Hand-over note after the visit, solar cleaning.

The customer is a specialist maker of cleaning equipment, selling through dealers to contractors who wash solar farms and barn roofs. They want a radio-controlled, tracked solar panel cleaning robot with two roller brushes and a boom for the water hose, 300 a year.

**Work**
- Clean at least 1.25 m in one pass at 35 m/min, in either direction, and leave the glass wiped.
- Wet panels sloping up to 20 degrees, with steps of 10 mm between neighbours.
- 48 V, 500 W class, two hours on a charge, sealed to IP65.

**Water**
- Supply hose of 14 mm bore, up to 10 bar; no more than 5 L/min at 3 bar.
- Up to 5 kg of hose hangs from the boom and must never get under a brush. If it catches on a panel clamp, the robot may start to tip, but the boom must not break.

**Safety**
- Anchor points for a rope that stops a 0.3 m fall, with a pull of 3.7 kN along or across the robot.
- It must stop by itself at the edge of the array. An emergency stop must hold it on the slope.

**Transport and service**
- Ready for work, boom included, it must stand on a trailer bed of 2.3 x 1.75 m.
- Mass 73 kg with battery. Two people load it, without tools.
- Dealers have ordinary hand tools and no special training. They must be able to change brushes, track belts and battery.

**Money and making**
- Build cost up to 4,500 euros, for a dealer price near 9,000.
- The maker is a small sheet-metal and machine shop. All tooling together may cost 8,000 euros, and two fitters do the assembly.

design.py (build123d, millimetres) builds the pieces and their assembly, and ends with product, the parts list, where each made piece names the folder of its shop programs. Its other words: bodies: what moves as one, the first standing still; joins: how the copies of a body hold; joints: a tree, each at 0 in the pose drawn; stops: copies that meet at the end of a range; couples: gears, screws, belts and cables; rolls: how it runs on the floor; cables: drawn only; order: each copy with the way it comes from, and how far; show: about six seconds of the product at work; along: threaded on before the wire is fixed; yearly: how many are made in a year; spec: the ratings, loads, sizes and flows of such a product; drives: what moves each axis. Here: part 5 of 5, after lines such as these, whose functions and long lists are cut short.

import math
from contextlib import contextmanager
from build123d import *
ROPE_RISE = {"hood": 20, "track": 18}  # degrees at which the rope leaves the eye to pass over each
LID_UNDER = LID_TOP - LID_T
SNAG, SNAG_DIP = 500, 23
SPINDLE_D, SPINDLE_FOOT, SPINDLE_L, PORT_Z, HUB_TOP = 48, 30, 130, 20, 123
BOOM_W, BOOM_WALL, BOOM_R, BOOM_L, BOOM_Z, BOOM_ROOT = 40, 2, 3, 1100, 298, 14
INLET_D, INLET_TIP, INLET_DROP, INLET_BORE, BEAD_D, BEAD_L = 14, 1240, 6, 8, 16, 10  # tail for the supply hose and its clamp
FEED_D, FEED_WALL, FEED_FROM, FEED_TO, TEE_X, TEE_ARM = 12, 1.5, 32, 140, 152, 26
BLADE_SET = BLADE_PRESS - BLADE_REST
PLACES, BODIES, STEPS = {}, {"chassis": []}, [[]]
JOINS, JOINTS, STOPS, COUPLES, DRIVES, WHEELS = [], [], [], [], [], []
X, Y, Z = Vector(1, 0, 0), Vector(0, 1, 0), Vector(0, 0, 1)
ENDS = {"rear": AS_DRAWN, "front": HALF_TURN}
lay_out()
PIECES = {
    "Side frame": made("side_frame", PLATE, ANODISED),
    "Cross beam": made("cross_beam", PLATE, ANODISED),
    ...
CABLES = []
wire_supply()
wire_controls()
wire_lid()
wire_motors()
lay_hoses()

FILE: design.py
def at_work(roll, turns, boom, seconds, **pitch):
    """The brushes turn against each other, so their drag cancels, while the heads ride over a panel's frame and the boom follows the hose."""
    heads = {f"{end} pitch": pitch.get(end, 0) for end in ENDS}
    return {"move": {"roll": roll, "front brush": 360 * turns, "rear brush": 360 * turns, "boom": boom, **heads}, "seconds": seconds, "steady": True}


def rising(way, degrees):
    """A level way, turned up by an angle."""
    return [round(v, 3) + 0 for v in way * math.cos(math.radians(degrees)) + Z * math.sin(math.radians(degrees))]


product = {
    "name": "Solar panel cleaning robot",
    "yearly": 300,
    "pieces": PIECES,
    "bodies": BODIES,
    "joins": JOINS,
    "joints": JOINTS,
    "stops": STOPS,
    "couples": COUPLES,
    "drives": DRIVES,
    "rolls": {"along": [1, 0, 0], "wheels": WHEELS},
    "cables": CABLES,
    "order": STEPS[0],
    "show": [{"move": {"squeegee": -BLADE_SET}, "seconds": 0.5},
             at_work(-200, 2, 15, 1), at_work(-400, 4, 30, 1, front=6), at_work(-600, 6, 45, 1), at_work(-400, 8, 10, 1, rear=6), at_work(0, 12, -40, 2)],
    "spec": {
        "grams": 73000,
        "size": [None, 1550, None],
        "volts": 48,
        "watts": 500,
        "ip": 65,
        # From the inlet to the tee; the hoses from there to the spray bars are among the cables
        "flows": [{"of": "water", "bar": 10, "in": [2 - INLET_TIP, 0, BOOM_Z - INLET_DROP], "out": [TEE_X, TEE_ARM - 2, LID_UNDER + PORT_Z], "bore": 4.5}],
        "loads": [
            {"on": "Rope eye-2", "newtons": 3700, "way": rising(-X, ROPE_RISE["hood"])},  # the safety rope stops a fall of 0.3 m
            {"on": "Rope eye-2", "newtons": 3700, "way": rising(Y, ROPE_RISE["track"])},  # the same, with the robot across the slope
            {"on": "Boom-1", "newtons": 50, "way": [0, 0, -1], "at": [-BOOM_L, 0, BOOM_Z]},  # the hanging hose
            {"on": "Spindle-1", "newtons": 500, "way": [0, 1, 0], "at": [0, 0, LID_UNDER + SPINDLE_L]},  # the moment of hose and boom across the robot
            {"on": "Hose tail-1", "newtons": SNAG, "way": rising(-X, -SNAG_DIP), "at": [-INLET_TIP, 0, BOOM_Z - INLET_DROP]},  # the hose catches on a clamp
            {"in": "Spray bar-1", "bar": 10},
        ],
    },
}
